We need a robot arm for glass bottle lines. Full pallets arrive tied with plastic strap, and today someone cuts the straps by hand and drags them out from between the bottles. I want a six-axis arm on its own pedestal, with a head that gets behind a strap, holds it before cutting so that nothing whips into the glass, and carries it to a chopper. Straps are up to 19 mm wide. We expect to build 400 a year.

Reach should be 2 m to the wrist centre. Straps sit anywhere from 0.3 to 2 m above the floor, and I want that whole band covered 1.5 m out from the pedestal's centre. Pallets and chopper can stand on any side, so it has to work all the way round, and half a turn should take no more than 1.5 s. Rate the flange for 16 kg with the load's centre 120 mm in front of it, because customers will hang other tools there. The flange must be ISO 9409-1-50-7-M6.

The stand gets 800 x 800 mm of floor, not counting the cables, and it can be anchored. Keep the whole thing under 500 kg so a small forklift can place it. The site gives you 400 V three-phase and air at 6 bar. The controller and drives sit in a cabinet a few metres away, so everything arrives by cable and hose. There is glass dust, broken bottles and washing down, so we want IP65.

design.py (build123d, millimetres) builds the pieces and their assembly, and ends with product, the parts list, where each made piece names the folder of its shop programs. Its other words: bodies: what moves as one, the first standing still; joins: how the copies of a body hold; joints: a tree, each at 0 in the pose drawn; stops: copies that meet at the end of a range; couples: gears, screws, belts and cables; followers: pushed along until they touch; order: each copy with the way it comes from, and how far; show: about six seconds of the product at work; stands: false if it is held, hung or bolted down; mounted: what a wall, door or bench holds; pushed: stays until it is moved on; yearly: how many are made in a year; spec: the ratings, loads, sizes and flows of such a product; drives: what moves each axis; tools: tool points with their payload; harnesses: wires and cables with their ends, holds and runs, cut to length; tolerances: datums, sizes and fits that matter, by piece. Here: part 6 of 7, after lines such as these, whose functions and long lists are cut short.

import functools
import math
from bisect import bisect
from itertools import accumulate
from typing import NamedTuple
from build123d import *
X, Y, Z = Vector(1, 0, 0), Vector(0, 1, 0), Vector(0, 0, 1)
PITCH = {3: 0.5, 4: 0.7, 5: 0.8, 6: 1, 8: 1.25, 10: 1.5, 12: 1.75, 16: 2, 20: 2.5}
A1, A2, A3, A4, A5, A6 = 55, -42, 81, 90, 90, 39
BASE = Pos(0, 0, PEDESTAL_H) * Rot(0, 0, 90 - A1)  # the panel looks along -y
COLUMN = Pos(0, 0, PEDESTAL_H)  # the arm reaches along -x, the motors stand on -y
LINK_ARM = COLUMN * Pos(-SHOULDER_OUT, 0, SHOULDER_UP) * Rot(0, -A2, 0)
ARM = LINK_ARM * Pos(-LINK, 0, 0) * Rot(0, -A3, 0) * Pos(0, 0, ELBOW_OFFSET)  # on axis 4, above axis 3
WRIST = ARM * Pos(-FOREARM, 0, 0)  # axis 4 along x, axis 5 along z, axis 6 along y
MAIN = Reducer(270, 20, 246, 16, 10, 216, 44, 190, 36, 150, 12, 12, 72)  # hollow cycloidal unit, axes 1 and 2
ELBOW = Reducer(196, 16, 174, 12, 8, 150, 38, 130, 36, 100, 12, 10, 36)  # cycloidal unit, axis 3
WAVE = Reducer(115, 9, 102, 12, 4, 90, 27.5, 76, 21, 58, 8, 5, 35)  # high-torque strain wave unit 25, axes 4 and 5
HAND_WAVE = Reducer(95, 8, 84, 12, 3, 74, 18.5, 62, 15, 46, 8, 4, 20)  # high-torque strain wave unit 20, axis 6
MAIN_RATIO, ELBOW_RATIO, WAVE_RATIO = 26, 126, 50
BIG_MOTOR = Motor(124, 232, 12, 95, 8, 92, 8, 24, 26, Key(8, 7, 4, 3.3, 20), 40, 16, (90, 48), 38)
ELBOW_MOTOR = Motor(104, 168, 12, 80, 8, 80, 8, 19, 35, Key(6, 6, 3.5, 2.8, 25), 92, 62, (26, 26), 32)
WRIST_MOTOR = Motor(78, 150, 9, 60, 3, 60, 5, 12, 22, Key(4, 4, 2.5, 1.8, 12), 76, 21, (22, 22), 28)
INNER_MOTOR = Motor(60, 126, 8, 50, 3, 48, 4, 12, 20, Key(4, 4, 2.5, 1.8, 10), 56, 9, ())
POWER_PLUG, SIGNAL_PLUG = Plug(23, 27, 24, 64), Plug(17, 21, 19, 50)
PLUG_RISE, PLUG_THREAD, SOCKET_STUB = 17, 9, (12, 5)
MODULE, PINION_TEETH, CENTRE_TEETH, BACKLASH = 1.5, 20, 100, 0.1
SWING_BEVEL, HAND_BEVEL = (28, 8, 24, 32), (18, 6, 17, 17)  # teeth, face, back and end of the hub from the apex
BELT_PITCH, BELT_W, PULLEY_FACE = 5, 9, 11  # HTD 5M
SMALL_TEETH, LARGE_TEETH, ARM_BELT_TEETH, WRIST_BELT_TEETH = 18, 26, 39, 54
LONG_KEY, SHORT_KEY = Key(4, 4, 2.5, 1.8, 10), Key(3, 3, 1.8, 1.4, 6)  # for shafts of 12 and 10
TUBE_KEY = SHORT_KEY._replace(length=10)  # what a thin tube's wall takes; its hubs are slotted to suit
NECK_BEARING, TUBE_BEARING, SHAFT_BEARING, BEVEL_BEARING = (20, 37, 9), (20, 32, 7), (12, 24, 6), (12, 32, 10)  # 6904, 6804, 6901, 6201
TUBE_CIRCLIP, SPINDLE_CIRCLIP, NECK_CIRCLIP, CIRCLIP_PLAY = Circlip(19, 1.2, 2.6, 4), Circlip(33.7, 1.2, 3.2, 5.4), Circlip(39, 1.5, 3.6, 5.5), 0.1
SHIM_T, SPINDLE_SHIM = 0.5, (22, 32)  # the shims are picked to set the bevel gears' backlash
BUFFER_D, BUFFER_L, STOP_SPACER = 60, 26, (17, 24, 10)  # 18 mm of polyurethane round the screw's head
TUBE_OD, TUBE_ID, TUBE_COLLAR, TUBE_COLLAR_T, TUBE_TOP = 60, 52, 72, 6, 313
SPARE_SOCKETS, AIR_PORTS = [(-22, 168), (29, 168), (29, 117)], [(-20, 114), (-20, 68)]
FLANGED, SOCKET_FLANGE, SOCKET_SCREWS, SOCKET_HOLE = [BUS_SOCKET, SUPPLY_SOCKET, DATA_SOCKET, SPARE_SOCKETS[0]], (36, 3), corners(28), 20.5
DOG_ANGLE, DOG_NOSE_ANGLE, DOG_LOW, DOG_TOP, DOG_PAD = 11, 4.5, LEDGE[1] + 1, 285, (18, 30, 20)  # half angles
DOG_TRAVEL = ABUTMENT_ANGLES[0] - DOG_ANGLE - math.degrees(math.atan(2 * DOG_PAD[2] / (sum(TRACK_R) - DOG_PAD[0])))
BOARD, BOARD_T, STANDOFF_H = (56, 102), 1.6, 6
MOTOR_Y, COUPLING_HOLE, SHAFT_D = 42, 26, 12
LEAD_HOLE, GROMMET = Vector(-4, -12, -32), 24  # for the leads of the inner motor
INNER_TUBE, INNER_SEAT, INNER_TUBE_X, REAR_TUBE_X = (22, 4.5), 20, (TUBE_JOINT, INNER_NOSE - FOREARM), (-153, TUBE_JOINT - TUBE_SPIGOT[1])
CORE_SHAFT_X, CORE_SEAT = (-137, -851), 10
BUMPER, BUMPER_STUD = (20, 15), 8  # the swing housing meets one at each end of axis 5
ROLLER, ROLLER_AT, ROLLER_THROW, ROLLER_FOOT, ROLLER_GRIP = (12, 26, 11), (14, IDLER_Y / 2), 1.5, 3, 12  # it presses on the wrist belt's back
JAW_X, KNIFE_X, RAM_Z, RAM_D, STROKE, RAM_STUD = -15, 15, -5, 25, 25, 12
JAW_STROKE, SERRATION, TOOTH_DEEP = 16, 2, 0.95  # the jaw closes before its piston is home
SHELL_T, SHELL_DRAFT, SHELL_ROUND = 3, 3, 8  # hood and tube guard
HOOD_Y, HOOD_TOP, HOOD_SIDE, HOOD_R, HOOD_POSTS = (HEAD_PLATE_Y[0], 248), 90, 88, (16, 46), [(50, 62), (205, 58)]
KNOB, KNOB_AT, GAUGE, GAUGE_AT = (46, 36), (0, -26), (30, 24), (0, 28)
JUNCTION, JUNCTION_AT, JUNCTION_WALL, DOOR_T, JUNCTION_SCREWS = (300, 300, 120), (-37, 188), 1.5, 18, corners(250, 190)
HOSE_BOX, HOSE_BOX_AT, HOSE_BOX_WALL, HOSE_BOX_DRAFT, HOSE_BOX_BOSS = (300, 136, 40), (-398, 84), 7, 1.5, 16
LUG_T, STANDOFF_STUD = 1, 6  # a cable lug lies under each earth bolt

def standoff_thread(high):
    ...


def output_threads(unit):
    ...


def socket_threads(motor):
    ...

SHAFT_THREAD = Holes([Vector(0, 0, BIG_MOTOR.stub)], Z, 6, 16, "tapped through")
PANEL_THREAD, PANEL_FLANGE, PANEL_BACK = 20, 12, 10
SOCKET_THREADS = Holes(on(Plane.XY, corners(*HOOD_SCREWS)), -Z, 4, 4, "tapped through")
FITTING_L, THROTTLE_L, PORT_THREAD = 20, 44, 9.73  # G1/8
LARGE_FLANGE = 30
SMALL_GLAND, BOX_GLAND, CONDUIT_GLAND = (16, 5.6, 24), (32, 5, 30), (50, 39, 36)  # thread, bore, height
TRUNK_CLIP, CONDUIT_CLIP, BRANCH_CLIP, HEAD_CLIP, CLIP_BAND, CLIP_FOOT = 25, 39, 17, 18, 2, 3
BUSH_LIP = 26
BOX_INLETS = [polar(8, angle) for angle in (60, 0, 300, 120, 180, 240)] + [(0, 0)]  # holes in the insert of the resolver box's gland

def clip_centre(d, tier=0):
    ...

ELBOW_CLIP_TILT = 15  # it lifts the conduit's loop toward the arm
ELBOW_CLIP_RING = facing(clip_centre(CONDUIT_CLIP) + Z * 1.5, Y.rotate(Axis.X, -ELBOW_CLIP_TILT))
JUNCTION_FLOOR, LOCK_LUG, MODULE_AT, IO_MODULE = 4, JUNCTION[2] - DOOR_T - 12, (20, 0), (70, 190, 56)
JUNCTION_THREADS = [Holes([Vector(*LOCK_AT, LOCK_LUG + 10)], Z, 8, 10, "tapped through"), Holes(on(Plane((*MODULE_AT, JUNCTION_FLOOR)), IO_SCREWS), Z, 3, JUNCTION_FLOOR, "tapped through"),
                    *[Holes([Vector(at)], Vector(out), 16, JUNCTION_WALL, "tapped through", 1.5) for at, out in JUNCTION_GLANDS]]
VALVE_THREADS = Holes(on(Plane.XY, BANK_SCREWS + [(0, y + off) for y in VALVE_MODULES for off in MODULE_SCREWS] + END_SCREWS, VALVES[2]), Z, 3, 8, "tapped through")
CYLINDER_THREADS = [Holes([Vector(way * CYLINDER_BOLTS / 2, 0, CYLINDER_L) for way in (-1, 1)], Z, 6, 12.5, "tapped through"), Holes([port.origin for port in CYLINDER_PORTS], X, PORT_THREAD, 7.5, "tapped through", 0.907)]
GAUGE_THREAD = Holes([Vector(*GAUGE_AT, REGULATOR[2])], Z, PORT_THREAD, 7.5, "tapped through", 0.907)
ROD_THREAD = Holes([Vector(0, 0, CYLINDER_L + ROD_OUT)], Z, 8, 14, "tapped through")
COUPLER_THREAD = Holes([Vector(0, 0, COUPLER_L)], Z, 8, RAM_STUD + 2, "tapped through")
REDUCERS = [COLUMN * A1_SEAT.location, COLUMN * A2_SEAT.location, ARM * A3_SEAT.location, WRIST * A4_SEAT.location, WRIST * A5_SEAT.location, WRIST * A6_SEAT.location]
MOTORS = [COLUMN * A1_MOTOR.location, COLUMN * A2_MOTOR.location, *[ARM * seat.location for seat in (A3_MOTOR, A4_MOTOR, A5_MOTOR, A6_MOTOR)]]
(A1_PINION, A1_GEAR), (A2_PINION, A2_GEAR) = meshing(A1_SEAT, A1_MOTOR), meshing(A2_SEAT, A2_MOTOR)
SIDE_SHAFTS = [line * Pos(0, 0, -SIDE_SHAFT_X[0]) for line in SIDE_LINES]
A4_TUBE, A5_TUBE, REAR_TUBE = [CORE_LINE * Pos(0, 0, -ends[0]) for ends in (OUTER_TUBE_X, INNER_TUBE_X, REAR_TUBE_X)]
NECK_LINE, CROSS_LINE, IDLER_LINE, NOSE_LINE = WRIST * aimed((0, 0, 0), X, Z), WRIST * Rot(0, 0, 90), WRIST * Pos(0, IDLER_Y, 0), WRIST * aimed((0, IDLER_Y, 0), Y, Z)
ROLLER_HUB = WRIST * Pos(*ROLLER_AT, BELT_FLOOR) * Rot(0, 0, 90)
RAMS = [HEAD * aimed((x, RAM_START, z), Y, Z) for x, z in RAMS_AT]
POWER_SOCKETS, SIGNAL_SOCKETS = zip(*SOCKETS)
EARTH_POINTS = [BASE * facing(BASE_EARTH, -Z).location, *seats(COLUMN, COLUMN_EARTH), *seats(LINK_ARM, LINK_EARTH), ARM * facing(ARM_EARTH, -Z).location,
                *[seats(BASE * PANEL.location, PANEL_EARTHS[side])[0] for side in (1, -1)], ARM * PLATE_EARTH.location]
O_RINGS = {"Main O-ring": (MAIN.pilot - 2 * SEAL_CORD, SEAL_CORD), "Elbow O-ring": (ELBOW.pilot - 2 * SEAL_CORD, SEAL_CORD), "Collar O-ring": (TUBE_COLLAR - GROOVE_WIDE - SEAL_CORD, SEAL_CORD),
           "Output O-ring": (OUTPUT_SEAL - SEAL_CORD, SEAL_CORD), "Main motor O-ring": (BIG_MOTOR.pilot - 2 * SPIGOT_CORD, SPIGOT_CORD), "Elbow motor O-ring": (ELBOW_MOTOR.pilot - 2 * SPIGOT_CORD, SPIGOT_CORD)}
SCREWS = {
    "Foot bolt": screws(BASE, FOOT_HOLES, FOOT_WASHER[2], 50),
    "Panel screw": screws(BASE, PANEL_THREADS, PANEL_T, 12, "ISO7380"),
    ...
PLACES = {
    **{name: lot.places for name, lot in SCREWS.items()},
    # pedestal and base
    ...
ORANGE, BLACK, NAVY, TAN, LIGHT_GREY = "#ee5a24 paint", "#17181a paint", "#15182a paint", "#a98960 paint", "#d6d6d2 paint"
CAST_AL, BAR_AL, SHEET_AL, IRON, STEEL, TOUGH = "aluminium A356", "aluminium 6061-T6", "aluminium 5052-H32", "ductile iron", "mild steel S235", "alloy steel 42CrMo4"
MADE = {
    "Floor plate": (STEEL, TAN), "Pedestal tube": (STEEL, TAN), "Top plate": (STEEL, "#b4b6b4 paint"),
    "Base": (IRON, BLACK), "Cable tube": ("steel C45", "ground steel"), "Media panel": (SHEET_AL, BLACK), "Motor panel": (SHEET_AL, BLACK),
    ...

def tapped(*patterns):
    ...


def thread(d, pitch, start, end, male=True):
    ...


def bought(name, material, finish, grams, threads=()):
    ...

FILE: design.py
def servo(name, motor, rating, grams):
    sold = f"AC servo motor {rating}, with 24 V holding brake and resolver"
    return {f"{name} motor": bought(sold, "steel", "#26282a paint", 0.72 * grams, tapped(socket_threads(motor))),
            f"{name} motor rotor": bought(sold, "steel", "bright steel", 0.2 * grams, tapped(SHAFT_THREAD) * (motor is BIG_MOTOR)),
            f"{name} motor brake": bought(sold, "steel", "blackened steel", 0.065 * grams), f"{name} motor resolver": bought(sold, "steel", "copper", 0.015 * grams)}


def reducer(names, unit, sold, grams):
    return {name: bought(sold, "steel", finish, mass, threads) for name, finish, mass, threads in zip(names, (ORANGE, "ground steel", "bright steel"), grams, ((), tapped(output_threads(unit)), ()))}


def bearing(name, sold, grams):
    return {f"{name} bearing {part} ring": bought(sold, "bearing steel", "ground steel", grams / 2) for part in ("inner", "outer")}


def socket_piece(plug, finish, grams):
    nose = [(plug.reach + x, 0, PLUG_RISE) for x in (0, PLUG_THREAD)]
    return bought(f"M{plug.m} angled motor socket, swivelling", "zinc", finish, grams, [thread(SOCKET_STUB[0], 1, 0, -SOCKET_STUB[1]), thread(plug.m, 1, *nose)])


def plug_piece(plug, grams):
    return bought(f"M{plug.m} cable plug, screened, with a seal to suit its wires", "brass", "nickel", grams, [thread(plug.m, 1, 0, PLUG_THREAD + 2, False)])


def gland_piece(sizes, what, grams):
    return bought(f"{what} M{sizes[0]} x 1.5", "PA6", "black plastic", grams, [thread(sizes[0], 1.5, 0, -8)])


def gland_nut_piece(sizes, grams):
    return bought(f"lock nut M{sizes[0]} x 1.5", "PA6", "black plastic", grams, [thread(sizes[0], 1.5, 0, -4, False)])


def clip_piece(d, screws="one M5 screw"):
    return bought(f"cushioned harness clamp for {d} mm, {screws}", "steel", "zinc steel", d / 2 + 6)


def earth_piece(m, length, grams):
    return bought(f"earth bolt M{m} x {length} with captive toothed lock washer", "brass", "brass", grams, [thread(m, PITCH[m], 0, -length)])


def standoff_piece(m, flats, high, material, grams):
    threads = [thread(m, PITCH[m], 0, -STANDOFF_STUD), thread(m, PITCH[m], high, high - standoff_thread(high), False)]
    return bought(f"male-female hexagon standoff M{m} x {high} + {STANDOFF_STUD}, {flats} across flats, {material}", material, material, grams, threads)


def key_piece(key):
    return bought(f"parallel key DIN6885 A {key.width} x {key.height} x {key.length}, steel C45", "steel C45", "bright steel", round(0.0073 * key.width * key.height * key.length, 2))


def circlip_piece(name, sizes, grams):
    return {**bought(f"{name} x {sizes.t}", "spring steel", "blackened steel", grams), "flexible": True}


def pulley_piece(what, grams):
    return bought(f"timing pulley HTD 5M, {SMALL_TEETH} teeth, {what}, bore {SHAFT_D} with keyway {LONG_KEY.width}", "aluminium", "aluminium", grams)


def belt_piece(teeth):
    return {**bought(f"timing belt HTD 5M, {BELT_W} wide, endless, {teeth * BELT_PITCH} long, {teeth} teeth", "rubber", "black rubber", 0.15 * teeth), "flexible": True}


def bevel_piece(sizes, bore_d, key, grams):
    return bought(f"mitre bevel gear, module {MODULE}, {sizes[0]} teeth, hardened, bore {bore_d} with keyway {key.width}", "steel", "blackened steel", grams)


HEAVY_DUTY = "heavy-duty connector, size 16 B, insert EEE, 40 poles, 16 A 500 V: bulkhead housing with lever, hood with side entry"
TERMINAL, FLAT_CYLINDER = "valve terminal, six places, with push-in ports, supply and sandwich plates, soft-start end block and multipole lead", "flat air cylinder 32 x 25, inside thread M8"
PORT_STUB = thread(PORT_THREAD, 0.907, 0, -6)
PANEL_STUB, PANEL_NOSE = thread(PANEL_THREAD, 1.5, 0, -PANEL_BACK), thread(SIGNAL_PLUG.m, 1, PANEL_FLANGE, PANEL_FLANGE + PLUG_THREAD)
PIECES = {
    **{name: {"folder": name.lower().replace(" ", "_"), "material": material, "finish": finish} for name, (material, finish) in MADE.items()},
    **{name: {"bought": f"{lot.standard} M{lot.m}x{lot.length}", "finish": "zinc steel"} for name, lot in SCREWS.items()},
    **servo("Main", BIG_MOTOR, "3.7 kW, 14 N m, 400 V, 4500 rpm", 14000),
    **servo("Elbow", ELBOW_MOTOR, "1.6 kW, 5 N m, 400 V, 4500 rpm", 7500),
    **servo("Wrist", WRIST_MOTOR, "0.75 kW, 2.4 N m, 400 V, 6000 rpm", 3400),
    **servo("Inner", INNER_MOTOR, "0.4 kW, 1.3 N m, 400 V, 6000 rpm", 1800),
    **reducer(("Main reducer case", "Main reducer output", "Main reducer centre gear"), MAIN, f"hollow cycloidal reducer {MAIN_RATIO}:1, 1500 N m, with main bearings, seals and centre gear", (9500, 13500, 3200)),
    **reducer(("Elbow reducer case", "Elbow reducer output", "Elbow reducer input"), ELBOW, f"cycloidal reducer {ELBOW_RATIO}:1, 600 N m, with main bearings and seals", (4400, 6000, 600)),
    **reducer(("A4 reducer case", "A4 reducer output", "A4 wave generator"), WAVE, f"high-torque hollow strain wave reducer 25, {WAVE_RATIO}:1, 51 N m, with crossed roller bearing", (800, 850, 200)),
    **reducer(("A5 reducer case", "A5 reducer output", "A5 wave generator"), WAVE, f"high-torque strain wave reducer 25, {WAVE_RATIO}:1, 51 N m, with input shaft and crossed roller bearing", (800, 850, 250)),
    **reducer(("A6 reducer case", "A6 reducer output", "A6 wave generator"), HAND_WAVE, f"high-torque strain wave reducer 20, cup type, {WAVE_RATIO}:1, with input shaft and crossed roller bearing", (450, 430, 100)),
    **bearing("Pinion", "ball bearing 6007-2RS, 35 x 62 x 14", 155), **bearing("Short pinion", "ball bearing 6008, 40 x 68 x 15", 190), **bearing("Cheek", "ball bearing 61810-2RS/C3, 50 x 65 x 7", 52),
    **bearing("Shaft", "ball bearing 6901-2Z/C3, 12 x 24 x 6", 11), **bearing("Tube", "ball bearing 6804-2Z, 20 x 32 x 7", 18),
    **bearing("Neck", "ball bearing 6904-2RS, 20 x 37 x 9", 36), **bearing("Spindle", "ball bearing 6201-2RS, 12 x 32 x 10", 37),
    "Needle bearing": bought("needle roller bush HK1010, 10 x 14 x 10, drawn cup", "bearing steel", "bright steel", 4),
    "Steady bearing": bought("needle roller bush HK1210, 12 x 16 x 10, drawn cup", "bearing steel", "bright steel", 4.6),
    "Tube circlip": circlip_piece(f"shaft circlip DIN 471 {INNER_SEAT}", TUBE_CIRCLIP, 1.3), "Spindle circlip": circlip_piece(f"bore circlip DIN 472 {BEVEL_BEARING[1]}", SPINDLE_CIRCLIP, 2.2),
    "Neck circlip": circlip_piece(f"bore circlip DIN 472 {NECK_BEARING[1]}", NECK_CIRCLIP, 3.7),
    "Spindle shim": bought(f"shim ring {SPINDLE_SHIM[0]} x {SPINDLE_SHIM[1]} x {SHIM_T}, steel, DIN 988", "steel", "bright steel", 1.7),
    "A5 drive bevel gear": bevel_piece(SWING_BEVEL, INNER_SEAT, TUBE_KEY, 63), "A5 driven bevel gear": bevel_piece(SWING_BEVEL, SHAFT_D, LONG_KEY, 65), "Small bevel gear": bevel_piece(HAND_BEVEL, CORE_SEAT, SHORT_KEY, 19),
    "Motor pulley": pulley_piece("long hub, one flange beside it", 22), "A5 motor pulley": pulley_piece("long hub, one flange on the far side", 21),
    "Wrist pulley": pulley_piece("one flange beside the hub", 17), "Idler pulley": pulley_piece("one flange on the far side", 17),
    **{name: bought(f"eccentric tension roller {ROLLER[1]} x {ROLLER[2]}, with sealed ball bearing", "steel", "bright steel", grams) for name, grams in (("Roller hub", 24), ("Tension roller", 22))},
    "Thrust washer": bought("thrust washer 10 x 20 x 1.5, steel with a PTFE face", "steel", "bright steel", 2.7), "Pulley washer": bought("heavy washer 4.3 x 15 x 2, hardened", "steel", "blackened steel", 2.5),
    "Arm belt": belt_piece(ARM_BELT_TEETH), "Wrist belt": belt_piece(WRIST_BELT_TEETH),
    "Long key": key_piece(LONG_KEY), "Tube key": key_piece(TUBE_KEY), "Short key": key_piece(SHORT_KEY),
    "Foot dowel": {"bought": "ISO2338 12x40"}, "Flange dowel": {"bought": "ISO2338 6x20"}, "Cheek dowel": {"bought": "ISO2338 5x16"}, "Head dowel": {"bought": "ISO2338 4x16"},
    "Carrier dowel": bought("dowel pin ISO 8735 6 x 20, with a pulling thread M4", "steel", "ground steel", 3.8),
    "Foot diamond pin": bought("diamond locating pin 12 x 40, hardened", "steel", "ground steel", 27), "Foot washer": {"bought": "ISO7089 M20"},
    "A2 washer": {"bought": "ISO7089 M12"}, "A3 washer": {"bought": "ISO7089 M10"},  # 300 HV
    **{name: {"bought": f"ORING {bore_d}x{cord}"} for name, (bore_d, cord) in O_RINGS.items()},  # NBR
    "Tube seal": bought("rotary shaft seal 60 x 80 x 8, type A, nbr", "rubber", "black rubber", 39),
    "Oil plug": bought("oil plug M12x1.5 with captive NBR face seal, steel, hexagon socket 6", STEEL, ORANGE, 13, [thread(12, 1.5, 0, -12)]),
    "Stop spacer": bought("spacer sleeve 17 x 24 x 10, hardened", "steel", "blackened steel", 18),
    "Stop buffer": bought(f"polyurethane buffer sleeve {STOP_SPACER[1] - 1} x {BUFFER_D} x {BUFFER_L}", "rubber", "black rubber", 75),
    "Stop pad": bought("polyurethane buffer pad {} x {} x {}".format(*DOG_PAD), "rubber", "black rubber", 13),
    "Wrist bumper": bought(f"polyurethane buffer {BUMPER[0]} x {BUMPER[1]} with stud M6", "rubber", "#c4501e plastic", 11, [thread(6, 1, 0, -BUMPER_STUD)]),
    "Cable bush": bought(f"split lip bush for a {TUBE_ID} mm bore, bundle of {BUSH_LIP} mm", "rubber", "black rubber", 14),
    "Earth stud": earth_piece(8, 12, 13), "Bonding stud": earth_piece(5, 10, 3.7), "Panel earth stud": earth_piece(4, 5, 1.7),
    "Standoff": standoff_piece(3, 5.5, STANDOFF_H, "brass", 1.4), "Hood post": standoff_piece(5, 8, HOOD_SIDE - SHELL_T, "aluminium", 12), "Valve post": standoff_piece(5, 8, HOSE_BOX[2], "aluminium", 6),
    "Holder nut": {"bought": "ISO4032 M6", "finish": "zinc steel"}, "Slide washer": bought("large washer ISO 7093, 6.4 x 18 x 1.6", "steel", "zinc steel", 2.8),
    "Power socket": socket_piece(POWER_PLUG, BLACK, 95), "Small socket": socket_piece(SIGNAL_PLUG, "nickel", 50),
    "Power plug": plug_piece(POWER_PLUG, 120), "Small plug": plug_piece(SIGNAL_PLUG, 55), "Panel plug": plug_piece(SIGNAL_PLUG, 55),
    "Panel socket": bought("M17 panel socket, M20 x 1.5", "brass", "nickel", 45, [PANEL_STUB, PANEL_NOSE]),
    "Flange socket": bought(f"M17 panel socket, with a sealed flange {SOCKET_FLANGE[0]} square", "brass", "nickel", 60, [PANEL_NOSE]),
    "Socket cap": bought("M17 protective cap", "brass", "nickel", 18, [thread(SIGNAL_PLUG.m, 1, 0, PLUG_THREAD + 2, False)]),
    "Large socket": bought("M23 panel socket, M20 x 1.5", "brass", "nickel", 90, [PANEL_STUB, thread(POWER_PLUG.m, 1, LARGE_FLANGE, LARGE_FLANGE + PLUG_THREAD)]),
    "Large cap": bought("M23 protective cap", "zinc", "nickel", 55, [thread(POWER_PLUG.m, 1, 0, PLUG_THREAD, False)]),
    "Blanking plug": bought("blanking plug M20 x 1.5", "PA6", "#b9bcbf plastic", 5, [thread(PANEL_THREAD, 1.5, 0, -6)]),
    "Air inlet": bought("bulkhead push-in fitting M20 x 1.5, 8 mm tube, 10 bar, yellow collar", "brass", "#e3c22a plastic", 40, [PANEL_STUB]),
    "Air fitting": bought("bulkhead push-in fitting M20 x 1.5, 8 mm tube, 10 bar, red collar", "brass", "#b8323a plastic", 40, [PANEL_STUB]),
    "Air plug": bought("blanking plug for 8 mm push-in fittings", "PA6", "black plastic", 2),
    "Motor socket": bought(HEAVY_DUTY, "aluminium", "#9c9ea0 paint", 230, tapped(SOCKET_THREADS)), "Motor cable hood": bought(HEAVY_DUTY, "aluminium", "#c9cac8 paint", 320),
    "Resolver box gland": gland_piece(BOX_GLAND, f"cable gland with a split insert for {len(BOX_INLETS)} cables of {BOX_GLAND[1]} mm,", 34), "Cable gland": gland_piece(SMALL_GLAND, "cable gland", 9),
    "Conduit gland": gland_piece(CONDUIT_GLAND, "conduit fitting", 60), "Conduit gland nut": gland_nut_piece(CONDUIT_GLAND, 10),
    "Trunk clip": clip_piece(TRUNK_CLIP), "Branch clip": clip_piece(BRANCH_CLIP), "Conduit clip": clip_piece(CONDUIT_CLIP, "two M5 screws"), "Elbow clip": clip_piece(CONDUIT_CLIP, f"angled {ELBOW_CLIP_TILT} degrees, two M5 screws"),
    "Head clip": clip_piece(HEAD_CLIP, "two M5 screws"),
    "Twin clip": bought(f"twin harness clamp for 2 x {BRANCH_CLIP} mm, one M5 screw", "steel", "zinc steel", 24),
    "Grommet": bought(f"push-in cable bush for a {GROMMET} mm hole", "rubber", "black rubber", 3),
    "Lead bush": bought(f"split sealing bush for a {GROMMET} mm hole, cables of 7 and 5 mm", "rubber", "black rubber", 5),
    "Junction box": bought("steel enclosure 300 x 300 x 120, IP66", "steel", LIGHT_GREY, 2700, tapped(*JUNCTION_THREADS)),
    "Junction box door": bought("door for steel enclosure 300 x 300, with gasket", "steel", LIGHT_GREY, 1100),
    "Door latch": bought("screw latch with double-bit insert, M8", "zinc", "#8d8f92 paint", 25, [thread(8, 1.25, -22, LOCK_LUG - JUNCTION[2] - 4)]),
    "Fieldbus module": bought("fieldbus I/O module 24 V, 8 inputs, 12 valve outputs 0.5 A", "PC", "#3d4146 plastic", 380),
    "Valve manifold": bought(TERMINAL, "aluminium", "#25272a paint", 640, tapped(VALVE_THREADS)), "Valve module": bought(TERMINAL, "aluminium", "aluminium", 70),
    "Valve end block": bought(TERMINAL, "PA6", "#ddd63c plastic", 60), "Valve connector": bought(TERMINAL, "PA6", "#8f9148 plastic", 35),
    "Solenoid valves": bought("bank of six 5/2 solenoid valves 24 V 1 W, 8 bar", "PA6", "#4f7599 plastic", 270),
    "Air cylinder": bought(FLAT_CYLINDER, "aluminium", "#34363a paint", 330, tapped(*CYLINDER_THREADS)),
    "Cylinder rod": bought(FLAT_CYLINDER, "stainless steel", "stainless steel", 56, tapped(ROD_THREAD)),
    "Rod coupler": bought("self-aligning rod coupler M8", "steel", "zinc steel", 55, [thread(8, 1.25, 0, -RAM_STUD), *tapped(COUPLER_THREAD)]),
    "Push-in fitting": bought("all-metal push-in fitting for 6 mm tube, G1/8, 16 bar", "brass", "nickel", 12, [PORT_STUB]),
    "Flow control": bought("one-way flow control valve for 6 mm tube, G1/8, 10 bar", "brass", "nickel", 38, [PORT_STUB]),
    "Pressure regulator": bought("pressure regulator 0.5 to 7 bar with return flow, push-in ports for 6 mm tube", "PA6", "#3a3d40 plastic", 260, tapped(GAUGE_THREAD)),
    "Pressure gauge": bought(f"pressure gauge {GAUGE[0]} mm, 0 to 10 bar, G1/8", "ABS", "#e6e6d6 plastic", 28, [PORT_STUB]),

    "Strap sensor": bought("photoelectric sensor 24 V, background suppression, 300 mm", "ABS", "#2b2d30 plastic", 25),
}


def n(name, *numbers):
    """Copies of a piece: all, or those of these numbers."""
    return [f"{name}-{k}" for k in numbers or range(1, len(PLACES[name]) + 1)]


def every(*names):
    return [copy for name in names for copy in n(name)]


def motor_parts(name, k=1, *more):
    return [f"{name} motor{part}-{k}" for part in ("", " brake", " resolver", *more)]


def rings(name, *numbers):
    return n(f"{name} bearing inner ring", *numbers) + n(f"{name} bearing outer ring", *numbers)


def point(frame, at=(0, 0, 0)):
    return [round(v, 3) for v in (frame * Pos(*at)).position]


def heading(frame, way=Z):
    return [round(v, 6) for v in ((frame * Pos(*way)).position - frame.position).normalized()]


def place_of(copy):
    name, k = copy.rsplit("-", 1)
    return PLACES[name][int(k) - 1]


# ---- What moves as one ----
# A belt stays with the link that houses it, and needle rollers with their cup
PINION_SCREW, SET_SCREW, BUSH_SCREW, SLEEVE_SCREW, PULLEY_SCREW, ROLLER_SCREW, KNIFE_SCREW, PLATE_SCREW, LONG_CLIP_SCREW, SHORT_CLIP_SCREW = [
    f"{name} screw, thread lock" for name in ("Pinion", "Coupling set", "Bush set", "Neck sleeve", "Pulley", "Roller", "Knife guide", "Connector plate", "Long clip", "Short clip")]
MOTOR_PULLEYS, WRIST_PULLEYS = ["Motor pulley-1", "A5 motor pulley-1"], ["Wrist pulley-1", "Idler pulley-1"]
PLATE_SOCKETS, PLATE_CAPS = n("Panel socket")[:-2], n("Socket cap")[len(SPARE_SOCKETS):]
VALVE_UNIT = ["Valve manifold", "Valve module", "Valve end block", "Valve connector"]
BODIES = {
    "base": [],
    "trailing stop": every("Trailing stop", "Stop pad"),
    "column": [*every("Rotating column", "Main reducer case", "Main O-ring", "Main motor O-ring", "Tube seal", "Lid gasket", "Main motor", "Main motor brake", "Main motor resolver", "Pinion bearing outer ring", "Resolver box",
                      "Short pinion bearing outer ring", "Resolver box gland", "Standoff", "Resolver board", "Resolver lid", "A1 case screw", "A2 case screw", "A1 motor screw", "A2 motor screw", "Resolver box screw", "Board screw", "Resolver lid screw"),
               *[copy for name in ("Stop buffer", "Stop spacer", "Stop screw", "Power socket", "Power plug", "Small socket", "Small plug") for copy in n(name, 1, 2)], "Conduit clip-1", "Branch clip-2", *n(LONG_CLIP_SCREW, 2, 4, 5),
               *n("Oil plug", 1, 2, 3), "Bonding stud-2"],
    "A1 pinion": ["Main motor rotor-1", "Long pinion-1", f"{PINION_SCREW}-1", "Pinion bearing inner ring-1"],
    "A1 centre gear": ["Main reducer centre gear-1"],
    "A2 pinion": ["Main motor rotor-2", "Short pinion-1", f"{PINION_SCREW}-2", "Short pinion bearing inner ring-1"],
    "A2 centre gear": ["Main reducer centre gear-2"],
    "link arm": ["Main reducer output-2", "Bonding stud-3", *every("Link arm", "Output O-ring", "Shoulder gasket", "Elbow gasket", "Shoulder cover", "Elbow cover", "Conduit gland", "Conduit gland nut", "Elbow reducer output",
                                                                    "A2 washer", "A3 washer", "A2 output screw", "A3 output screw", "Shoulder cover screw", "Elbow cover screw")],
    "arm": [*every("Arm housing", "Arm cover", "Arm gasket", "Elbow reducer case", "Elbow O-ring", "Elbow motor O-ring", "Lead bush", "Drive carrier", "Carrier dowel", "Eccentric bush", BUSH_SCREW, "Shaft bearing outer ring", "Arm belt", "Forearm tube", "A4 reducer case",
                   "A3 case screw", "A3 motor screw", "A4 motor screw", "A5 motor screw", "A6 motor screw", "Carrier screw", "Arm cover screw", "Forearm screw", "A4 case screw",
                   "Carrier plate", "Junction box", "Junction box door", "Door latch", "Cable gland", "Fieldbus module", *VALVE_UNIT, "Valve post", "Solenoid valves", "Hose box", "Hose box lid", "Connector plate", "Twin clip", "Grommet",
                   "Large socket", "Large cap", "Holder foot", "Holder cheek", "Slide block", "Holder foot screw", "Holder bolt", "Slide washer", "Holder nut",
                   "Junction box screw", "Module screw", "Valve screw", "Solenoid screw", "Hose box screw", "Hose lid screw", PLATE_SCREW), *n(SHORT_CLIP_SCREW, *range(1, 6), *range(8, 15)),
            *motor_parts("Elbow"), *motor_parts("Wrist", 1), *motor_parts("Wrist", 2), *motor_parts("Inner"), "Tube bearing outer ring-1", "Stop buffer-3", "Stop spacer-3", "Stop screw-3", *n("Oil plug", 4, 5), "Bonding stud-4", "Panel earth stud-3",
            *[copy for name in ("Power socket", "Power plug", "Small socket", "Small plug") for copy in n(name)[2:]], "Elbow clip-1", *n("Conduit clip")[1:], "Branch clip-1", f"{LONG_CLIP_SCREW}-3", *PLATE_SOCKETS, *n("Panel plug", 4, 5), *PLATE_CAPS, "Air fitting-2"],
    "A3 rotor": every("Elbow motor rotor", "Elbow reducer input"),
    **{f"A{3 + k} rotor": [*[f"{name}-{k}" for name in ("Wrist motor rotor", "Long coupling", SET_SCREW, "Connecting shaft", "Shaft bearing inner ring", "Pulley washer", PULLEY_SCREW)], MOTOR_PULLEYS[k - 1], *n("Long key", 2 * k - 1, 2 * k)] for k in (1, 2)},
    "A4 tube": [*every("A4 tube", "A4 pulley", "A4 wave generator"), "Tube bearing outer ring-2", *n("Tube key", 1, 2)],
    "wrist": [*every("Wrist body", "Wrist adapter", "Wrist bumper", "A4 reducer output", "A5 reducer case", "Neck sleeve", "Neck shim", "Neck circlip", SLEEVE_SCREW, "Neck bearing outer ring", "Cheek bearing inner ring",
                     "A4 output screw", "Wrist screw", "A5 case screw"), *n("Spindle bearing outer ring", 1, 2), *n("Spindle shim", 1, 2), "Spindle circlip-1"],
    "A5 tube": [*every("A5 tube", "A5 rear tube", "A5 pulley", "Tube bearing inner ring", "Tube circlip", "Neck bearing inner ring", "Needle bearing", "Steady bearing", "A5 drive bevel gear"), *n("Tube key", 3, 4)],
    "A5 input": every("A5 wave generator", "A5 driven bevel gear"),
    "A6 rotor": [*every("A6 shaft", "Inner motor rotor", "Short coupling", "Thrust washer"), f"{SET_SCREW}-3", "Small bevel gear-1", "Long key-5", "Short key-1"],
    **{name: [f"Bevel spindle-{k}", f"Small bevel gear-{k + 1}", WRIST_PULLEYS[k - 1], f"Long key-{k + 5}", f"Short key-{k + 1}", *n("Spindle bearing inner ring", 2 * k - 1, 2 * k),
              f"Pulley washer-{k + 2}", f"{PULLEY_SCREW}-{k + 2}"] for k, name in ((1, "cross spindle"), (2, "idler spindle"))},
    "swing": [*every("Swing housing", "Belt cover", "Belt gasket", "Drive cheek", "Cheek dowel", "Cheek cap", "A5 reducer output", "A6 reducer case", "Cheek bearing outer ring", "Wrist belt", "Roller hub", ROLLER_SCREW,
                     "A5 output screw", "Cheek screw", "Cheek cap screw", "Belt cover screw", "A6 case screw"), *n("Spindle bearing outer ring", 3, 4), *n("Spindle shim", 3, 4), "Spindle circlip-2"],
    "tension roller": ["Tension roller-1"],
    "A6 input": ["A6 wave generator-1", "Small bevel gear-4"],
    "head": [*every("Tool flange", "A6 reducer output", "Flange dowel", "Head plate", "Side plate", "Head brace", "Cylinder block", "Guide block", "Nose bar", "Air cylinder", "Push-in fitting", "Flow control", "Pressure regulator",
                    "Pressure gauge", "Strap foot", "Head dowel", "Strap sensor", "Hood post", "Head hood", "Tube guard", "A6 output screw", "Head screw", "Side plate screw", "Block screw", "Brace screw", "Cylinder screw", "Tie screw",
                    "Nose bar screw", "Toe screw", KNIFE_SCREW, "Sensor screw", "Regulator screw", "Hood screw", "Guard screw"), "Head clip-1", "Branch clip-3", *n(SHORT_CLIP_SCREW, 6, 7, 15)],
    "jaw": ["Clamp jaw-1", "Rod coupler-1", "Cylinder rod-1"],
    "knife": ["Strap knife-1", "Rod coupler-2", "Cylinder rod-2"],
}
BODIES["base"] = [copy for copy in every(*PLACES) if not any(copy in body for body in BODIES.values())]

PRESSED = {
    "Top plate-1": every("Foot dowel", "Foot diamond pin"), "Air fitting-1": ["Air plug-1"], "Cable tube-1": ["Cable bush-1"], "Rotating column-1": ["Tube seal-1"],
    "Long pinion-1": ["Pinion bearing inner ring-1"], "Short pinion-1": ["Short pinion bearing inner ring-1"],
    "Drive carrier-1": n("Carrier dowel"), **{f"Eccentric bush-{k}": [f"Shaft bearing outer ring-{k}"] for k in (1, 2)},
    **{f"Main reducer case-{k}": [f"Main O-ring-{k}"] for k in (1, 2)}, **{f"Main motor-{k}": [f"Main motor O-ring-{k}"] for k in (1, 2)}, "Elbow reducer case-1": ["Elbow O-ring-1"], "Elbow motor-1": ["Elbow motor O-ring-1"],
    **{f"Stop screw-{k}": [f"Stop buffer-{k}"] for k in (1, 2, 3)},
    **{f"Connecting shaft-{k}": [f"Shaft bearing inner ring-{k}", *n("Long key", 2 * k - 1, 2 * k)] for k in (1, 2)},
    "A4 tube-1": n("Tube key", 1, 2), "A5 tube-1": [*every("A5 rear tube", "Neck bearing inner ring", "Needle bearing", "Steady bearing"), "Tube key-4"],
    "A5 rear tube-1": [*every("Tube bearing inner ring", "A5 pulley"), "Tube key-3"], "A6 shaft-1": ["Long key-5", "Short key-1"],
    "Bevel spindle-1": BODIES["cross spindle"][3:-2], "Bevel spindle-2": BODIES["idler spindle"][3:-2],
    "Wrist body-1": ["Cheek bearing inner ring-1"], "Swing housing-1": ["Cheek bearing outer ring-1", *n("Cheek dowel")], "Tool flange-1": ["Flange dowel-1"], "Guide block-1": n("Head dowel", 1, 2), "Nose bar-1": n("Head dowel", 3, 4),
    "Arm housing-1": ["Lead bush-1"], "Hose box-1": ["Grommet-1"],
}
# Retaining compound holds these on their seats, keys carry the hubs' torque, and the bevel gears' thrust presses each against its shoulder; the stop's pads are bonded on
BONDED = {
    "A4 tube-1": ["A4 pulley-1"], "A5 tube-1": ["A5 drive bevel gear-1"], "A6 shaft-1": ["Small bevel gear-1"],
    "A5 wave generator-1": ["A5 driven bevel gear-1"], "A6 wave generator-1": ["Small bevel gear-4"], "Bevel spindle-1": ["Small bevel gear-2"], "Bevel spindle-2": ["Small bevel gear-3"],
    "A4 pulley-1": ["Tube bearing outer ring-2"], "Trailing stop-1": n("Stop pad"),
}
# Liquid sealant closes the flanges of forearm and wrist, the panels' seam and the threads in the resolver box's floor; the rams' studs have thread lock. Neither stands as a join
JOINS = [["Floor plate-1", "Pedestal tube-1", "weld"], ["Pedestal tube-1", "Top plate-1", "weld"],
         *[[copy, holder, how] for how, holders in (("press", PRESSED), ("glue", BONDED)) for holder, held in holders.items() for copy in held]]


# ---- Joints and drives ----
def hinge(name, carrier, moves, frame, way=Z, limits=None, now=0):
    return {"name": name, "type": "hinge", "on": carrier, "moves": moves, "at": point(frame), "axis": heading(frame, way), **({"range": [v - now for v in limits]} if limits else {})}


def spins(body, carrier, frame):
    return hinge(body, carrier, body, frame)


def couple(follows, driver, ratio, pair, **more):
    return {"follows": follows, "drive": driver, **({"ratio": ratio} if ratio else {}), "between": pair, **more}


def drive(joint, motor, k, rated, peak, speed, **more):
    return {"joint": joint, "by": [f"{motor} motor-{k}", f"{motor} motor rotor-{k}"], "rated": rated, "peak": peak, "speed": speed, "brake": True, **more}


# The controller ends each axis's range; axes 1, 2, 3 and 5 meet buffers 1 to 4 degrees beyond it
JOINTS = [
    hinge("A1", "base", "column", REDUCERS[0], -Z, (-185, 185), A1),
    hinge("A2", "column", "link arm", REDUCERS[1], -Z, (-185, 65), A2),
    hinge("A3", "link arm", "arm", REDUCERS[2], -Z, (-138, 175), A3),
    hinge("A4", "arm", "wrist", REDUCERS[3], Z, (-350, 350), A4),
    hinge("A5", "wrist", "swing", WRIST, -Z, (-130, 130), A5),
    hinge("A6", "swing", "head", REDUCERS[5], Z, (-350, 350), A6),
    *[{"name": name, "type": "slide", "on": "head", "moves": name, "at": point(at), "axis": heading(at), "range": [0, travel]} for name, at, travel in zip(("jaw", "knife"), RAMS, (JAW_STROKE, STROKE))],
    {**hinge("trailing stop", "base", "trailing stop", BASE, Z, (-DOG_TRAVEL, DOG_TRAVEL)), "lifts_off": True},
    spins("A1 centre gear", "column", A1_GEAR), spins("A1 pinion", "column", A1_PINION), spins("A2 centre gear", "column", A2_GEAR), spins("A2 pinion", "column", A2_PINION),
    spins("A3 rotor", "arm", MOTORS[2]), spins("A4 tube", "arm", A4_TUBE), spins("A4 rotor", "arm", SIDE_SHAFTS[0]),
    spins("A5 input", "wrist", REDUCERS[4]), spins("A5 tube", "wrist", NECK_LINE), hinge("A5 rotor", "arm", "A5 rotor", SIDE_SHAFTS[1], -Z),
    spins("A6 input", "swing", NOSE_LINE), spins("idler spindle", "swing", IDLER_LINE), spins("cross spindle", "wrist", CROSS_LINE), spins("A6 rotor", "wrist", NECK_LINE),
    spins("tension roller", "swing", ROLLER_HUB),
]
# The gears of axes 1 to 3 run in oil, those of the wrist in grease. Eccentric bushes tension the arm's belts, and a roller the wrist's, to 90 N a strand.
# The shafts of axes 5 and 6 pass through the axes before them, and are counted from the wrist
COUPLES = [
    *[couple(f"A{k} centre gear", f"A{k}", -MAIN_RATIO, [f"Main reducer centre gear-{k}", f"Main reducer output-{k}"], unit=True) for k in (1, 2)],
    *[couple(f"A{k} pinion", f"A{k} centre gear", -CENTRE_TEETH / PINION_TEETH, [pinion_copy, f"Main reducer centre gear-{k}"]) for k, pinion_copy in ((1, "Long pinion-1"), (2, "Short pinion-1"))],
    couple("A3 rotor", "A3", ELBOW_RATIO, ["Elbow reducer input-1", "Elbow reducer case-1"], unit=True),
    *[couple(body, f"A{k}", -WAVE_RATIO, [f"A{k} wave generator-1", f"A{k} reducer output-1"], unit=True) for k, body in ((4, "A4 tube"), (5, "A5 input"), (6, "A6 input"))],
    couple("A4 rotor", "A4 tube", None, ["Motor pulley-1", "A4 pulley-1"], belt="Arm belt-1"),
    couple("A5 tube", "A5 input", -1, ["A5 drive bevel gear-1", "A5 driven bevel gear-1"]),
    couple("A5 rotor", "A5 tube", None, ["A5 motor pulley-1", "A5 pulley-1"], belt="Arm belt-2"),
    couple("idler spindle", "A6 input", -1, n("Small bevel gear", 3, 4)),
    couple("cross spindle", "idler spindle", None, WRIST_PULLEYS, belt="Wrist belt-1"),
    couple("tension roller", "idler spindle", None, ["Tension roller-1", "Idler pulley-1"], belt="Wrist belt-1", crossed=True),
    couple("A6 rotor", "cross spindle", -1, n("Small bevel gear", 1, 2)),
]
# Motor 5 also turns with axis 4, and motor 6 with axes 4 and 5; "with" names only one
# The controller holds axis 1 to 2000 N m, which spares the link's root
DRIVES = [
    drive("A1", "Main", 1, 1450, 2000, 200), drive("A2", "Main", 2, 1450, 3600, 175), drive("A3", "Elbow", 1, 500, 1400, 190),
    drive("A4", "Wrist", 1, 51, 110, 430), drive("A5", "Wrist", 2, 51, 110, 430, **{"with": "A4"}), drive("A6", "Inner", 1, 33, 73, 630, **{"with": "A4"}),
    *[{"joint": name, "by": [f"Air cylinder-{k}", f"Cylinder rod-{k}"], "rated": 440, "peak": 480, "speed": 250} for k, name in ((1, "jaw"), (2, "knife"))],
]


# ---- Order of assembly; ways are given in the frame of the first copy ----
def put(copies, way=Z, travel=40):
    copies = n(copies) if isinstance(copies, str) else copies
    return {"put": copies, "from": heading(place_of(copies[0]), way), "travel": travel}


def steered(copy, *moves):
    """Several straight moves, from its place outward."""
    return {"put": [copy], "path": [[move.length * v for v in heading(place_of(copy), move)] for move in moves]}


def radial(name, centre, way, rise):
    """Each copy comes in from the side, toward the line through centre, and then goes down its own axis."""
    offsets = [(place_of(copy).inverse() * centre).position for copy in n(name)]
    return [steered(copy, Z * rise, -Vector(v.X, v.Y, 0).normalized() * way) for copy, v in zip(n(name), offsets)]


def first(*copies):
    return {"put": list(copies)}


def screwed(name, *numbers):
    return put(n(name, *numbers), Z, SCREWS[name].length + 2)


def singly(name, numbers, way=Z, travel=20):
    return [put([copy], way, travel) for copy in n(name, *numbers)]


def group(name, steps, way=Z, travel=40, then=None):
    """Built on the bench, then put in as one."""
    frame = place_of(next(step["put"][0] for step in steps if "put" in step and step["put"][0][0] != "@"))
    moves = {"path": [[travel * v for v in heading(frame, way)], [then.length * v for v in heading(frame, then)]]} if then else {"from": heading(frame, way), "travel": travel}
    return [{"group": name, "steps": steps}, {"put": [f"@{name}"], **moves}]


def main_reducer(k):
    unit = first(f"Main reducer case-{k}", f"Main reducer output-{k}", f"Main reducer centre gear-{k}")
    return [*group(f"A{k} reducer", [unit, put([f"Main O-ring-{k}"], -Z, 70)], Z, 90), screwed(f"A{k} case screw")]


def main_motor(k, pinion_steps, travel):
    steps = [first(*motor_parts("Main", k, " rotor")), put([f"Main motor O-ring-{k}"]), *pinion_steps, screwed(PINION_SCREW, k), put([f"Power socket-{k}"]), put([f"Small socket-{k}"])]
    return [*group(f"A{k} motor", steps, -Z, travel), screwed(f"A{k} motor screw")]


def wrist_motor(k):
    steps = [first(*motor_parts("Wrist", k, " rotor")), put([f"Long coupling-{k}"]), screwed(SET_SCREW, k), put([f"Power socket-{k + 3}"]), put([f"Small socket-{k + 3}"])]
    return [*group(f"A{k + 3} motor", steps, -Z, 80), screwed(f"A{k + 3} motor screw")]


def connecting_shaft(k):
    """The bearing is pressed into its bush by its outer ring, and then on to the shaft by its inner ring."""
    steps = [first(f"Eccentric bush-{k}"), put(rings("Shaft", k)), put([f"Connecting shaft-{k}"], -Z, 90), *singly("Long key", (2 * k - 1, 2 * k)), put([MOTOR_PULLEYS[k - 1]], Z if k == 1 else -Z),
             put([f"Pulley washer-{k}"]), screwed(PULLEY_SCREW, k)]
    return group(f"connecting shaft {k}", steps, Z, 220)


def spindle(k):
    steps = [first(f"Bevel spindle-{k}"), put([f"Short key-{k + 1}"]), put([f"Small bevel gear-{k + 1}"], -Z), put([f"Spindle shim-{2 * k - 1}"], Z, 50), put(rings("Spindle", 2 * k - 1), Z, 50), put(rings("Spindle", 2 * k)), put([f"Long key-{k + 5}"])]
    return [*group(f"spindle {k}", steps, Z, 70), put([f"Spindle shim-{2 * k}"]), put([f"Spindle circlip-{k}"])]


def strap_ram(k, fittings, ram):
    """Rod, coupler and ram are tightened on the bench, and slide in from the rear."""
    steps = [first(f"Air cylinder-{k}", f"Cylinder rod-{k}"), put(fittings), put([f"Rod coupler-{k}"]), put(ram)]
    return group(f"cylinder {k}", steps, -Z, 190)


def wave_reducer(k, gear):
    steps = [first(f"A{k} reducer case-1", f"A{k} reducer output-1", f"A{k} wave generator-1"), put([gear], -Z)]
    return [*group(f"A{k} reducer", steps, Z, 60), screwed(f"A{k} case screw")]


def link_cover(k, name):
    steps = [first(f"{name} cover-1"), put([f"Conduit gland-{k}"]), put([f"Conduit gland nut-{k}"], -Z)]
    return [put(f"{name} gasket"), *group(f"{name.lower()} cover", steps), screwed(f"{name} cover screw")]


def stop_pins(*numbers):
    return [put(n("Stop spacer", *numbers)), screwed("Stop screw", *numbers), put(n("Stop buffer", *numbers))]


def plugged(name, sockets, sizes):
    """Each plug comes in toward its motor's side, and then on to its socket."""
    return [steered(plug, Z * 10, (place_of(plug).inverse() * socket * Pos(sizes.reach, 0, PLUG_RISE + 28)).position) for plug, socket in zip(n(name), sockets)]


def flange_sockets(*numbers):
    return [put(n("Flange socket", *numbers)), screwed("Flange socket screw", *[4 * k - j for k in numbers for j in range(4)])]


def over_shafts(*copies):
    """Lowered into the arm's trough behind the shafts' ends, and slid forward over them."""
    return {"put": list(copies), "path": [[move.length * v for v in heading(ARM, move)] for move in (X * 60, Z * 90)]}


COLUMN_STEPS = [
    first("Rotating column-1"), put("Tube seal", -Z, 90), *main_reducer(1), *main_reducer(2), *stop_pins(1, 2), put(["Oil plug-1"], Z, 14), put(n("Oil plug", 2, 3)), put(["Bonding stud-2"]),
    *main_motor(1, [put("Long pinion"), put(rings("Pinion"), Z, 50)], 190), *main_motor(2, [put("Short pinion"), put(rings("Short pinion"), Z, 50)], 80),
    put("Resolver box", Z, 20), screwed("Resolver box screw"), put("Standoff", Z, 70), put("Resolver board", Z, 70), screwed("Board screw"), put("Resolver box gland"),
    steered("Conduit clip-1", Z * 2, Y * -120), put(["Branch clip-2"], Z, 20), screwed(LONG_CLIP_SCREW, 2, 4, 5),
]
BASE_STEPS = [first("Base-1"), *singly("Blanking screw", (1, 2, 3), Z, 10), put("Cable tube", Z, 110), put("Collar O-ring", Z, 140), put(["Trunk clip-1"], Z, 110), screwed(LONG_CLIP_SCREW, 1), put(["Bonding stud-1"], Z, 110),
              *group("trailing stop", [first("Trailing stop-1"), *singly("Stop pad", ())], Z, 70), *group("column", COLUMN_STEPS, Z, 140), screwed("A1 output screw"), put("Cable bush", Z, 14)]
WRIST_SHAFT_STEPS = [
    first("A5 tube-1"), put("Steady bearing", -Z), put("Needle bearing", -Z), put("A5 rear tube", -Z), *group("neck sleeve", [first("Neck sleeve-1"), put(rings("Neck"), -Z), put("Neck circlip", -Z)], -Z, 150),
    steered("Tube key-4", Z * 2, X * 20), put("A5 drive bevel gear", -Z), put("A6 shaft", -Z, 730), put("Thrust washer", -Z), steered("Short key-1", Z * 3, X * 20), put(["Small bevel gear-1"], -Z), put(["Long key-5"]),
]
WRIST_STEPS = [
    first("Wrist body-1"), *singly("Wrist bumper", ()), put("Neck shim"), *group("wrist shafts", WRIST_SHAFT_STEPS, -Z, 160), screwed(SLEEVE_SCREW), *wave_reducer(5, "A5 driven bevel gear-1"),
    *group("swing housing", [first("Swing housing-1"), put(rings("Cheek"), -Z, 20)], Z, 110), *spindle(1), *spindle(2),
    put("Wrist pulley"), put("Wrist belt"), put("Idler pulley"), put(n("Pulley washer", 3, 4)), screwed(PULLEY_SCREW, 3, 4), put(every("Roller hub", "Tension roller")), screwed(ROLLER_SCREW),
    put("Cheek dowel", -Z), put("Drive cheek", -Z), screwed("A5 output screw"), screwed("Cheek screw"), put("Cheek cap"), screwed("Cheek cap screw"),
    *wave_reducer(6, "Small bevel gear-4"), put("Tool flange"), screwed("A6 output screw"), put("Flange dowel"), put("Belt gasket"), put("Belt cover"), screwed("Belt cover screw"),
]
CARRIER_STEPS = [
    first("Drive carrier-1"), *connecting_shaft(1), *connecting_shaft(2), screwed(BUSH_SCREW),
    *group("A6 motor", [first(*motor_parts("Inner", 1, " rotor")), put("Short coupling"), screwed(SET_SCREW, 3)], -Z, 50), screwed("A6 motor screw"),
]
ARM_STEPS = [
    first("Arm housing-1"),
    *group("A3 reducer", [first(*every("Elbow reducer case", "Elbow reducer output", "Elbow reducer input")), put("Elbow O-ring", -Z, 60)], Z, 70), screwed("A3 case screw"), *stop_pins(3), put(n("Oil plug", 4, 5)),
    put("Forearm tube"), screwed("Forearm screw"),
    *group("A4 tube", [first("A4 tube-1"), *singly("Tube key", (1, 2)), put("A4 pulley", -Z)], Z, 520),
    put(every("A4 reducer case", "A4 reducer output", "A4 wave generator"), Z, 70), screwed("A4 case screw"), put("Wrist adapter"), screwed("A4 output screw"),
    *group("wrist", WRIST_STEPS, -X, 600), *radial("Wrist screw", WRIST, 40, 27),
    over_shafts(*rings("Tube", 2)), over_shafts("Arm belt-1"), put(["Tube key-3"], Z, 70), over_shafts("A5 pulley-1"), over_shafts("Arm belt-2"), over_shafts(*rings("Tube", 1)), over_shafts("Tube circlip-1"),
    *group("drive carrier", CARRIER_STEPS, X, 27.5, Z * 100), put("Carrier dowel", Z, 90), screwed("Carrier screw"), *wrist_motor(1), *wrist_motor(2),
    put("Lead bush", Z, 12), put(["Branch clip-1"]), screwed(LONG_CLIP_SCREW, 3), put(["Bonding stud-4"]),
    *group("connector plate", [first("Connector plate-1"), put(PLATE_SOCKETS), put(["Air fitting-2"]), put("Large socket"), put(PLATE_CAPS), put("Large cap"), put(["Panel earth stud-3"]), put("Elbow clip"), screwed(SHORT_CLIP_SCREW, 1, 10)], Y), screwed(PLATE_SCREW),
    *group("A3 motor", [first(*motor_parts("Elbow", 1, " rotor")), put("Elbow motor O-ring"), put(["Power socket-3"]), put(["Small socket-3"])], -Z, 50), screwed("A3 motor screw"),
]
HEAD_STEPS = [
    first("Cylinder block-1"), *group("guide block", [first("Guide block-1"), put(n("Head dowel", 1, 2)), put("Strap sensor"), screwed("Sensor screw")], Y),
    *strap_ram(1, "Push-in fitting", "Clamp jaw"), *strap_ram(2, "Flow control", "Strap knife"), screwed("Tie screw"), screwed("Cylinder screw"),
    *group("nose bar", [first("Nose bar-1"), put(n("Head dowel", 3, 4))]), screwed("Nose bar screw"), screwed(KNIFE_SCREW), put("Strap foot", Y), screwed("Toe screw"),
    *group("side plate", [first("Side plate-1"), put("Pressure regulator"), screwed("Regulator screw"), put("Pressure gauge")], -Z, 140), screwed("Block screw"),
]
HOLDER_STEPS = [put("Holder foot"), screwed("Holder foot screw"), put("Holder cheek"), put("Slide block"), screwed("Holder bolt"), put("Slide washer"), put("Holder nut")]
DRESS_STEPS = [
    first("Carrier plate-1"), put("Junction box"), screwed("Junction box screw"), put("Fieldbus module", Z, 110), screwed("Module screw"), *singly("Cable gland", (), Z, 12),
    put("Hose box"), screwed("Hose box screw"), put("Grommet", Z, 12), put("Valve post"), put(every(*VALVE_UNIT)), screwed("Valve screw"), put("Solenoid valves"), screwed("Solenoid screw"),
    put(n("Conduit clip")[1:]), screwed(SHORT_CLIP_SCREW, 2, 3, 4, 5, 11, 12, 13, 14),
]
ORDER = [
    first("Floor plate-1"), put("Pedestal tube"), put("Top plate"), put(every("Foot dowel", "Foot diamond pin")), *group("base", BASE_STEPS), *radial("Foot washer", BASE, 60, 10), *radial("Foot bolt", BASE, 60, 55), put("Earth stud", Z, 14),
    *group("link arm", [first("Link arm-1"), put("Output O-ring")], Y), put("A2 washer", Z, 90), screwed("A2 output screw"),
    *group("arm", ARM_STEPS, -Y), put("A3 washer", Z, 90), screwed("A3 output screw"), put(["Bonding stud-3"], Z, 90), *link_cover(1, "Shoulder"), *link_cover(2, "Elbow"),
    *plugged("Power plug", POWER_SOCKETS, POWER_PLUG), *plugged("Small plug", SIGNAL_SOCKETS, SIGNAL_PLUG),
    put("Panel gasket"), *group("media panel", [first("Media panel-1"), put("Blanking plug"), *flange_sockets(1, 2, 4), screwed("Blanking screw", 4, 5), put(["Socket cap-1"]), put(["Air inlet-1", "Air fitting-1"]), put("Air plug"), put(["Panel earth stud-2"])]),
    *group("motor panel", [first("Motor panel-1"), *flange_sockets(3), put(n("Panel socket")[-2:]), put(n("Socket cap", 2, 3)), put(every("Motor socket", "Motor cable hood")), screwed("Motor socket screw"), put(["Panel earth stud-1"])]), screwed("Panel screw"),
    put("Lid gasket", Z, 20), put("Resolver lid", Z, 20), screwed("Resolver lid screw"), put("Arm gasket"), put("Arm cover"), *HOLDER_STEPS, *group("dress", DRESS_STEPS, Y), screwed("Arm cover screw"),
    put("Head plate", Y), screwed("Head screw"), *group("strap head", HEAD_STEPS, -X, 120), screwed("Side plate screw"), put("Head brace"), screwed("Brace screw"),
    put("Hood post"), put("Head hood", Z, 100), screwed("Hood screw"), put(["Head clip-1", "Branch clip-3"]), screwed(SHORT_CLIP_SCREW, 6, 7, 15), put("Tube guard", Z, 60), screwed("Guard screw"),
    put("Twin clip"), screwed(SHORT_CLIP_SCREW, 8, 9), put(n("Panel plug", 4, 5)), put("Hose box lid"), screwed("Hose lid screw"), put("Junction box door"), put("Door latch"), put(n("Panel plug", 1, 2, 3)),
]

SHOW = [
    {"move": {"A1": -35, "A2": -18, "A3": 14, "A4": -25, "A5": -30, "A6": -45}, "seconds": 1.3},  # off the pallet
    {"move": {"A1": -8, "A2": -6, "A3": 4, "A4": 0, "A5": -8, "A6": -90}, "seconds": 1.0},  # the head turns across the upright strap, and the toe goes behind it
    {"move": {"jaw": JAW_STROKE}, "seconds": 0.4},
    {"move": {"knife": STROKE}, "seconds": 0.3},
    {"move": {"knife": 0}, "seconds": 0.3},
    {"move": {"A1": 60, "A2": -35, "A3": 10, "A4": -60, "A5": -45, "A6": -20}, "seconds": 1.6},  # it draws the strap off, to the chopper
    {"move": {"jaw": 0}, "seconds": 0.3},
    {"move": {"A1": 0, "A2": 0, "A3": 0, "A4": 0, "A5": 0, "A6": 0}, "seconds": 1.3},
]


# ---- Wiring ----
# The controller, its six servo drives, the fuses of all rails, the brake supply and the stop circuit stand in a cabinet of their own.
# Rail                  Source                          Load and cable
# 400 V, 7 A each       servo drives 1 and 2            main motors, by motor cable and motor socket, 2.5 mm2
# 400 V, 3.4 A          servo drive 3                   elbow motor, 1.5 mm2
# 400 V, 1.8 and 1 A    servo drives 4 to 6             wrist motors and inner motor, 0.75 mm2
# 24 V, 0.4 to 0.9 A    brake outputs of the drives     one holding brake in each motor, 0.5 mm2; a stop cuts them and the drives
# 24 V, 0.3 A           controller, by the data cable   resolver board, which reads the six resolvers and answers on RS-485
# 24 V, 2 A             cell supply, by the grey cable  fieldbus module on the forearm: its outputs switch the valves, an input reads the strap sensor
# Earth                 cabinet, by a lead of 16 mm2    base; from there bonding wires to both panels, column, link arm, arm housing and connector plate. Each motor has its own earth core
# Air, 6 bar            cell, by the yellow inlet       valve terminal, and from it four tubes to the cylinders: the jaw closes through a regulator, the knife runs through two throttles
def way(frame, *points):
    return [point(frame, at) for at in points]


def end(copy, by, frame, at, out, **more):
    return {"on": copy, "by": by, "at": point(frame, at), "out": heading(frame, out), **more}


def plug_end(plug, socket, sizes, pins):
    return end(socket, f"M{sizes.m} {pins}", place_of(plug), (0, 0, sizes.length), Z, drawn=plug, fitted_in_place=True, keyed="power and signal by their sizes, like plugs by their labels")


def inner_end(socket, panel_copy, by):
    """The crimp insert of a panel socket, from behind."""
    return end(panel_copy, by, place_of(socket), (0, 0, -PANEL_BACK), -Z, drawn=socket, fitted_in_place=True, keyed="by its place")


def fitting(copy, at, out, frame=None):
    return end(copy, "fitting", frame or place_of(copy), at, out)


def clip(copy, d, tier=0):
    return {"by": copy, "at": point(place_of(copy), clip_centre(d, tier)), "along": heading(place_of(copy), Y)}


def gland(copy, sizes, hole=(0, 0)):
    return {"by": copy, "at": point(place_of(copy), (*hole, sizes[2] / 2)), "along": heading(place_of(copy))}


def covered(cover, *via):
    return {"via": list(via), "cover": cover}


def cable(kind, d, start, finish, *cores):
    return {"kind": kind, "d": d, "from": start, "to": finish, **({"cores": [[net, str(k), str(k), colour, amps] for k, (net, colour, amps) in enumerate(cores, 1)]} if cores else {})}


def motor_wires(k, mm2, amps, brake_amps):
    """Three phases, earth and the brake's pair."""
    cores = [("U", mm2, "black", amps), ("V", mm2, "brown", amps), ("W", mm2, "grey", amps), ("PE", mm2, "green-yellow", 0), ("BRAKE+", 0.5, "red", brake_amps), ("BRAKE-", 0.5, "blue", brake_amps)]
    return [[net if net == "PE" else f"A{k}_{net}", f"motors.{6 * k - 6 + pin}", f"power{k}.{pin}", f"{size} mm2 600 V flex {colour}", load] for pin, (net, size, colour, load) in enumerate(cores, 1)]


def resolver_cores(k):
    """Three pairs, and the drain wire of their screen."""
    nets = ("EXC_P", "EXC_N", f"SIN_P{k}", f"SIN_N{k}", f"COS_P{k}", f"COS_N{k}", "SCREEN")
    return zip(nets, ("white", "brown", "green", "yellow", "grey", "pink", "black"), [0.06] * 2 + [0.01] * 4 + [0])


def resolver_cable(k):
    return cable("6x0.14 screened twisted-pair robot cable", 5, f"board{k}", f"resolver{k}", *resolver_cores(k))


BUS = [("TX+", "yellow", 0.05), ("TX-", "orange", 0.05), ("RX+", "white", 0.05), ("RX-", "blue", 0.05)]
SUPPLY = [("IO_24V", "brown", 2), ("IO_0V", "blue", 2)]
DATA = [("BUS_A", "green", 0.05), ("BUS_B", "yellow", 0.05), ("GND", "blue", 0.3), ("+24V", "brown", 0.3)]
BUS_CABLE, SUPPLY_CABLE, DATA_CABLE, AIR_HOSE = ("green 4x0.25 screened twisted-pair robot cable", 5.5), ("grey 2x0.75 robot cable", 5.5), ("green 4x0.14 screened twisted-pair robot cable", 5), ("PU hose 8x6", 8)
MOTOR_LOADS = [(2.5, 7, 0.9), (2.5, 7, 0.9), (1.5, 3.4, 0.7), (0.75, 1.8, 0.5), (0.75, 1.8, 0.5), (0.75, 1, 0.4)]  # mm2, amps, the brake's amps
LEAD_SIDE = ARM * Pos(LEAD_HOLE.X, LEAD_HOLE.Y, 1.2 - INNER_MOTOR.side / 2)
INLINE = {"power": ("M12 power 6", (-100, -43, -61)), "resolver": ("M12 8", (-100, -62, -58))}
EARTHS = {"base earth": ("Base-1", 5, -Y), "column earth": ("Rotating column-1", 5, (0.6, -0.8, 0)), "link earth": ("Link arm-1", 5, -X), "arm earth": ("Arm housing-1", 5, -X),
          "panel earth": ("Motor panel-1", 4, -X), "media earth": ("Media panel-1", 4, X), "plate earth": ("Connector plate-1", 4, Z)}
BONDS = [("media", "panel"), ("panel", "base"), ("base", "column"), ("column", "link"), ("link", "arm"), ("arm", "plate")]
BREAKOUT = 35  # the braid ends that far before the resolver box's gland
BOX_TAILS = [(132, (14, -6, 58)), (102,), (94,), (185, (25, 0, 60), (-1, 28, 60)), (175, (25, -8, 60), (-2, 16, 58)), (185, (22, -26, 38), (12, 8, 46)), (150, (15, 3, 62))]  # each cable's length in the box, and its bends


def inline(name, out, mate):
    return end("Arm housing-1", INLINE[name][0], ARM, INLINE[name][1], out, row=heading(ARM, Y), mates=mate, fitted_in_place=True, keyed="by its label")


def earth_end(name, frame, seat):
    copy, m, out = EARTHS[name]
    return {"on": copy, "by": f"ring M{m}", "at": point(seat), "out": heading(frame, out), "row": heading(seat)}


def flying_lead(name, hole, kind, cores, length, *points):
    y, d = hole
    return {"name": f"A6 {name} lead", "after": "Lead bush-1", "runs": [["motor", length, *way(LEAD_SIDE, (0, -y, -20)), *way(ARM, *points), "plug"]], "cables": [cable(kind, d, "motor", "plug", *cores)],
            "ends": {"motor": end("Inner motor-1", "lead", LEAD_SIDE, (0, -y, 0), -Z, row=heading(ARM, X), pitch=1), "plug": inline(name, X, f"Cable set.{name}6")}}


CABLE_SET = {
    "name": "Cable set", "after": "A3 output screw-1",  # laid through the open link arm, with both covers threaded on it
    "ends": {
        "motors": {**inner_end("Motor socket-1", "Motor panel-1", "heavy-duty 40"), "amps": 16},
        "data": inner_end("Flange socket-3", "Motor panel-1", "M17 4"),
        "bus": inner_end("Flange socket-1", "Media panel-1", "M17 4"), "arm bus": inner_end("Panel socket-1", "Connector plate-1", "M17 4"),
        "supply": inner_end("Flange socket-2", "Media panel-1", "M17 2"), "arm supply": inner_end("Panel socket-2", "Connector plate-1", "M17 2"),
        "air": fitting("Air inlet-1", (0, 0, -PANEL_BACK), -Z), "arm air": fitting("Air fitting-2", (0, 0, -PANEL_BACK), -Z),
        **{f"board{k}": {"board": "Resolver board-1", "ref": f"J{k}", "fitted_in_place": True, "keyed": "by its label"} for k in range(1, 8)},
        **{f"power{k}": plug_end(f"Power plug-{k}", f"Power socket-{k}", POWER_PLUG, 6) for k in range(1, 6)},
        **{f"resolver{k}": plug_end(f"Small plug-{k}", f"Small socket-{k}", SIGNAL_PLUG, 7) for k in range(1, 6)},
        **{f"{name}6": inline(name, -X, f"A6 {name} lead.plug") for name in INLINE},
        **{name: earth_end(name, frame, seat) for name, frame, seat in zip(EARTHS, (BASE, COLUMN, LINK_ARM, ARM, BASE, BASE, ARM), EARTH_POINTS)},
    },
    "holds": {"base": clip("Trunk clip-1", TRUNK_CLIP), "column": clip("Conduit clip-1", CONDUIT_CLIP), "disc": clip("Branch clip-2", BRANCH_CLIP),
              "box": {"at": point(place_of("Resolver box gland-1"), (0, 0, BOX_GLAND[2] + BREAKOUT)), "along": heading(place_of("Resolver box gland-1"))},
              **{f"inlet{k}": gland("Resolver box gland-1", BOX_GLAND, at) for k, at in enumerate(BOX_INLETS, 1)},
              "shoulder": {**gland("Conduit gland-1", CONDUIT_GLAND), "after": "@shoulder cover"}, "elbow": {**gland("Conduit gland-2", CONDUIT_GLAND), "after": "@elbow cover"},
              "arm": {"by": "Elbow clip-1", "at": point(place_of("Elbow clip-1"), ELBOW_CLIP_RING.origin), "along": heading(place_of("Elbow clip-1"), ELBOW_CLIP_RING.z_dir)}, "wrist motors": clip("Branch clip-1", BRANCH_CLIP)},
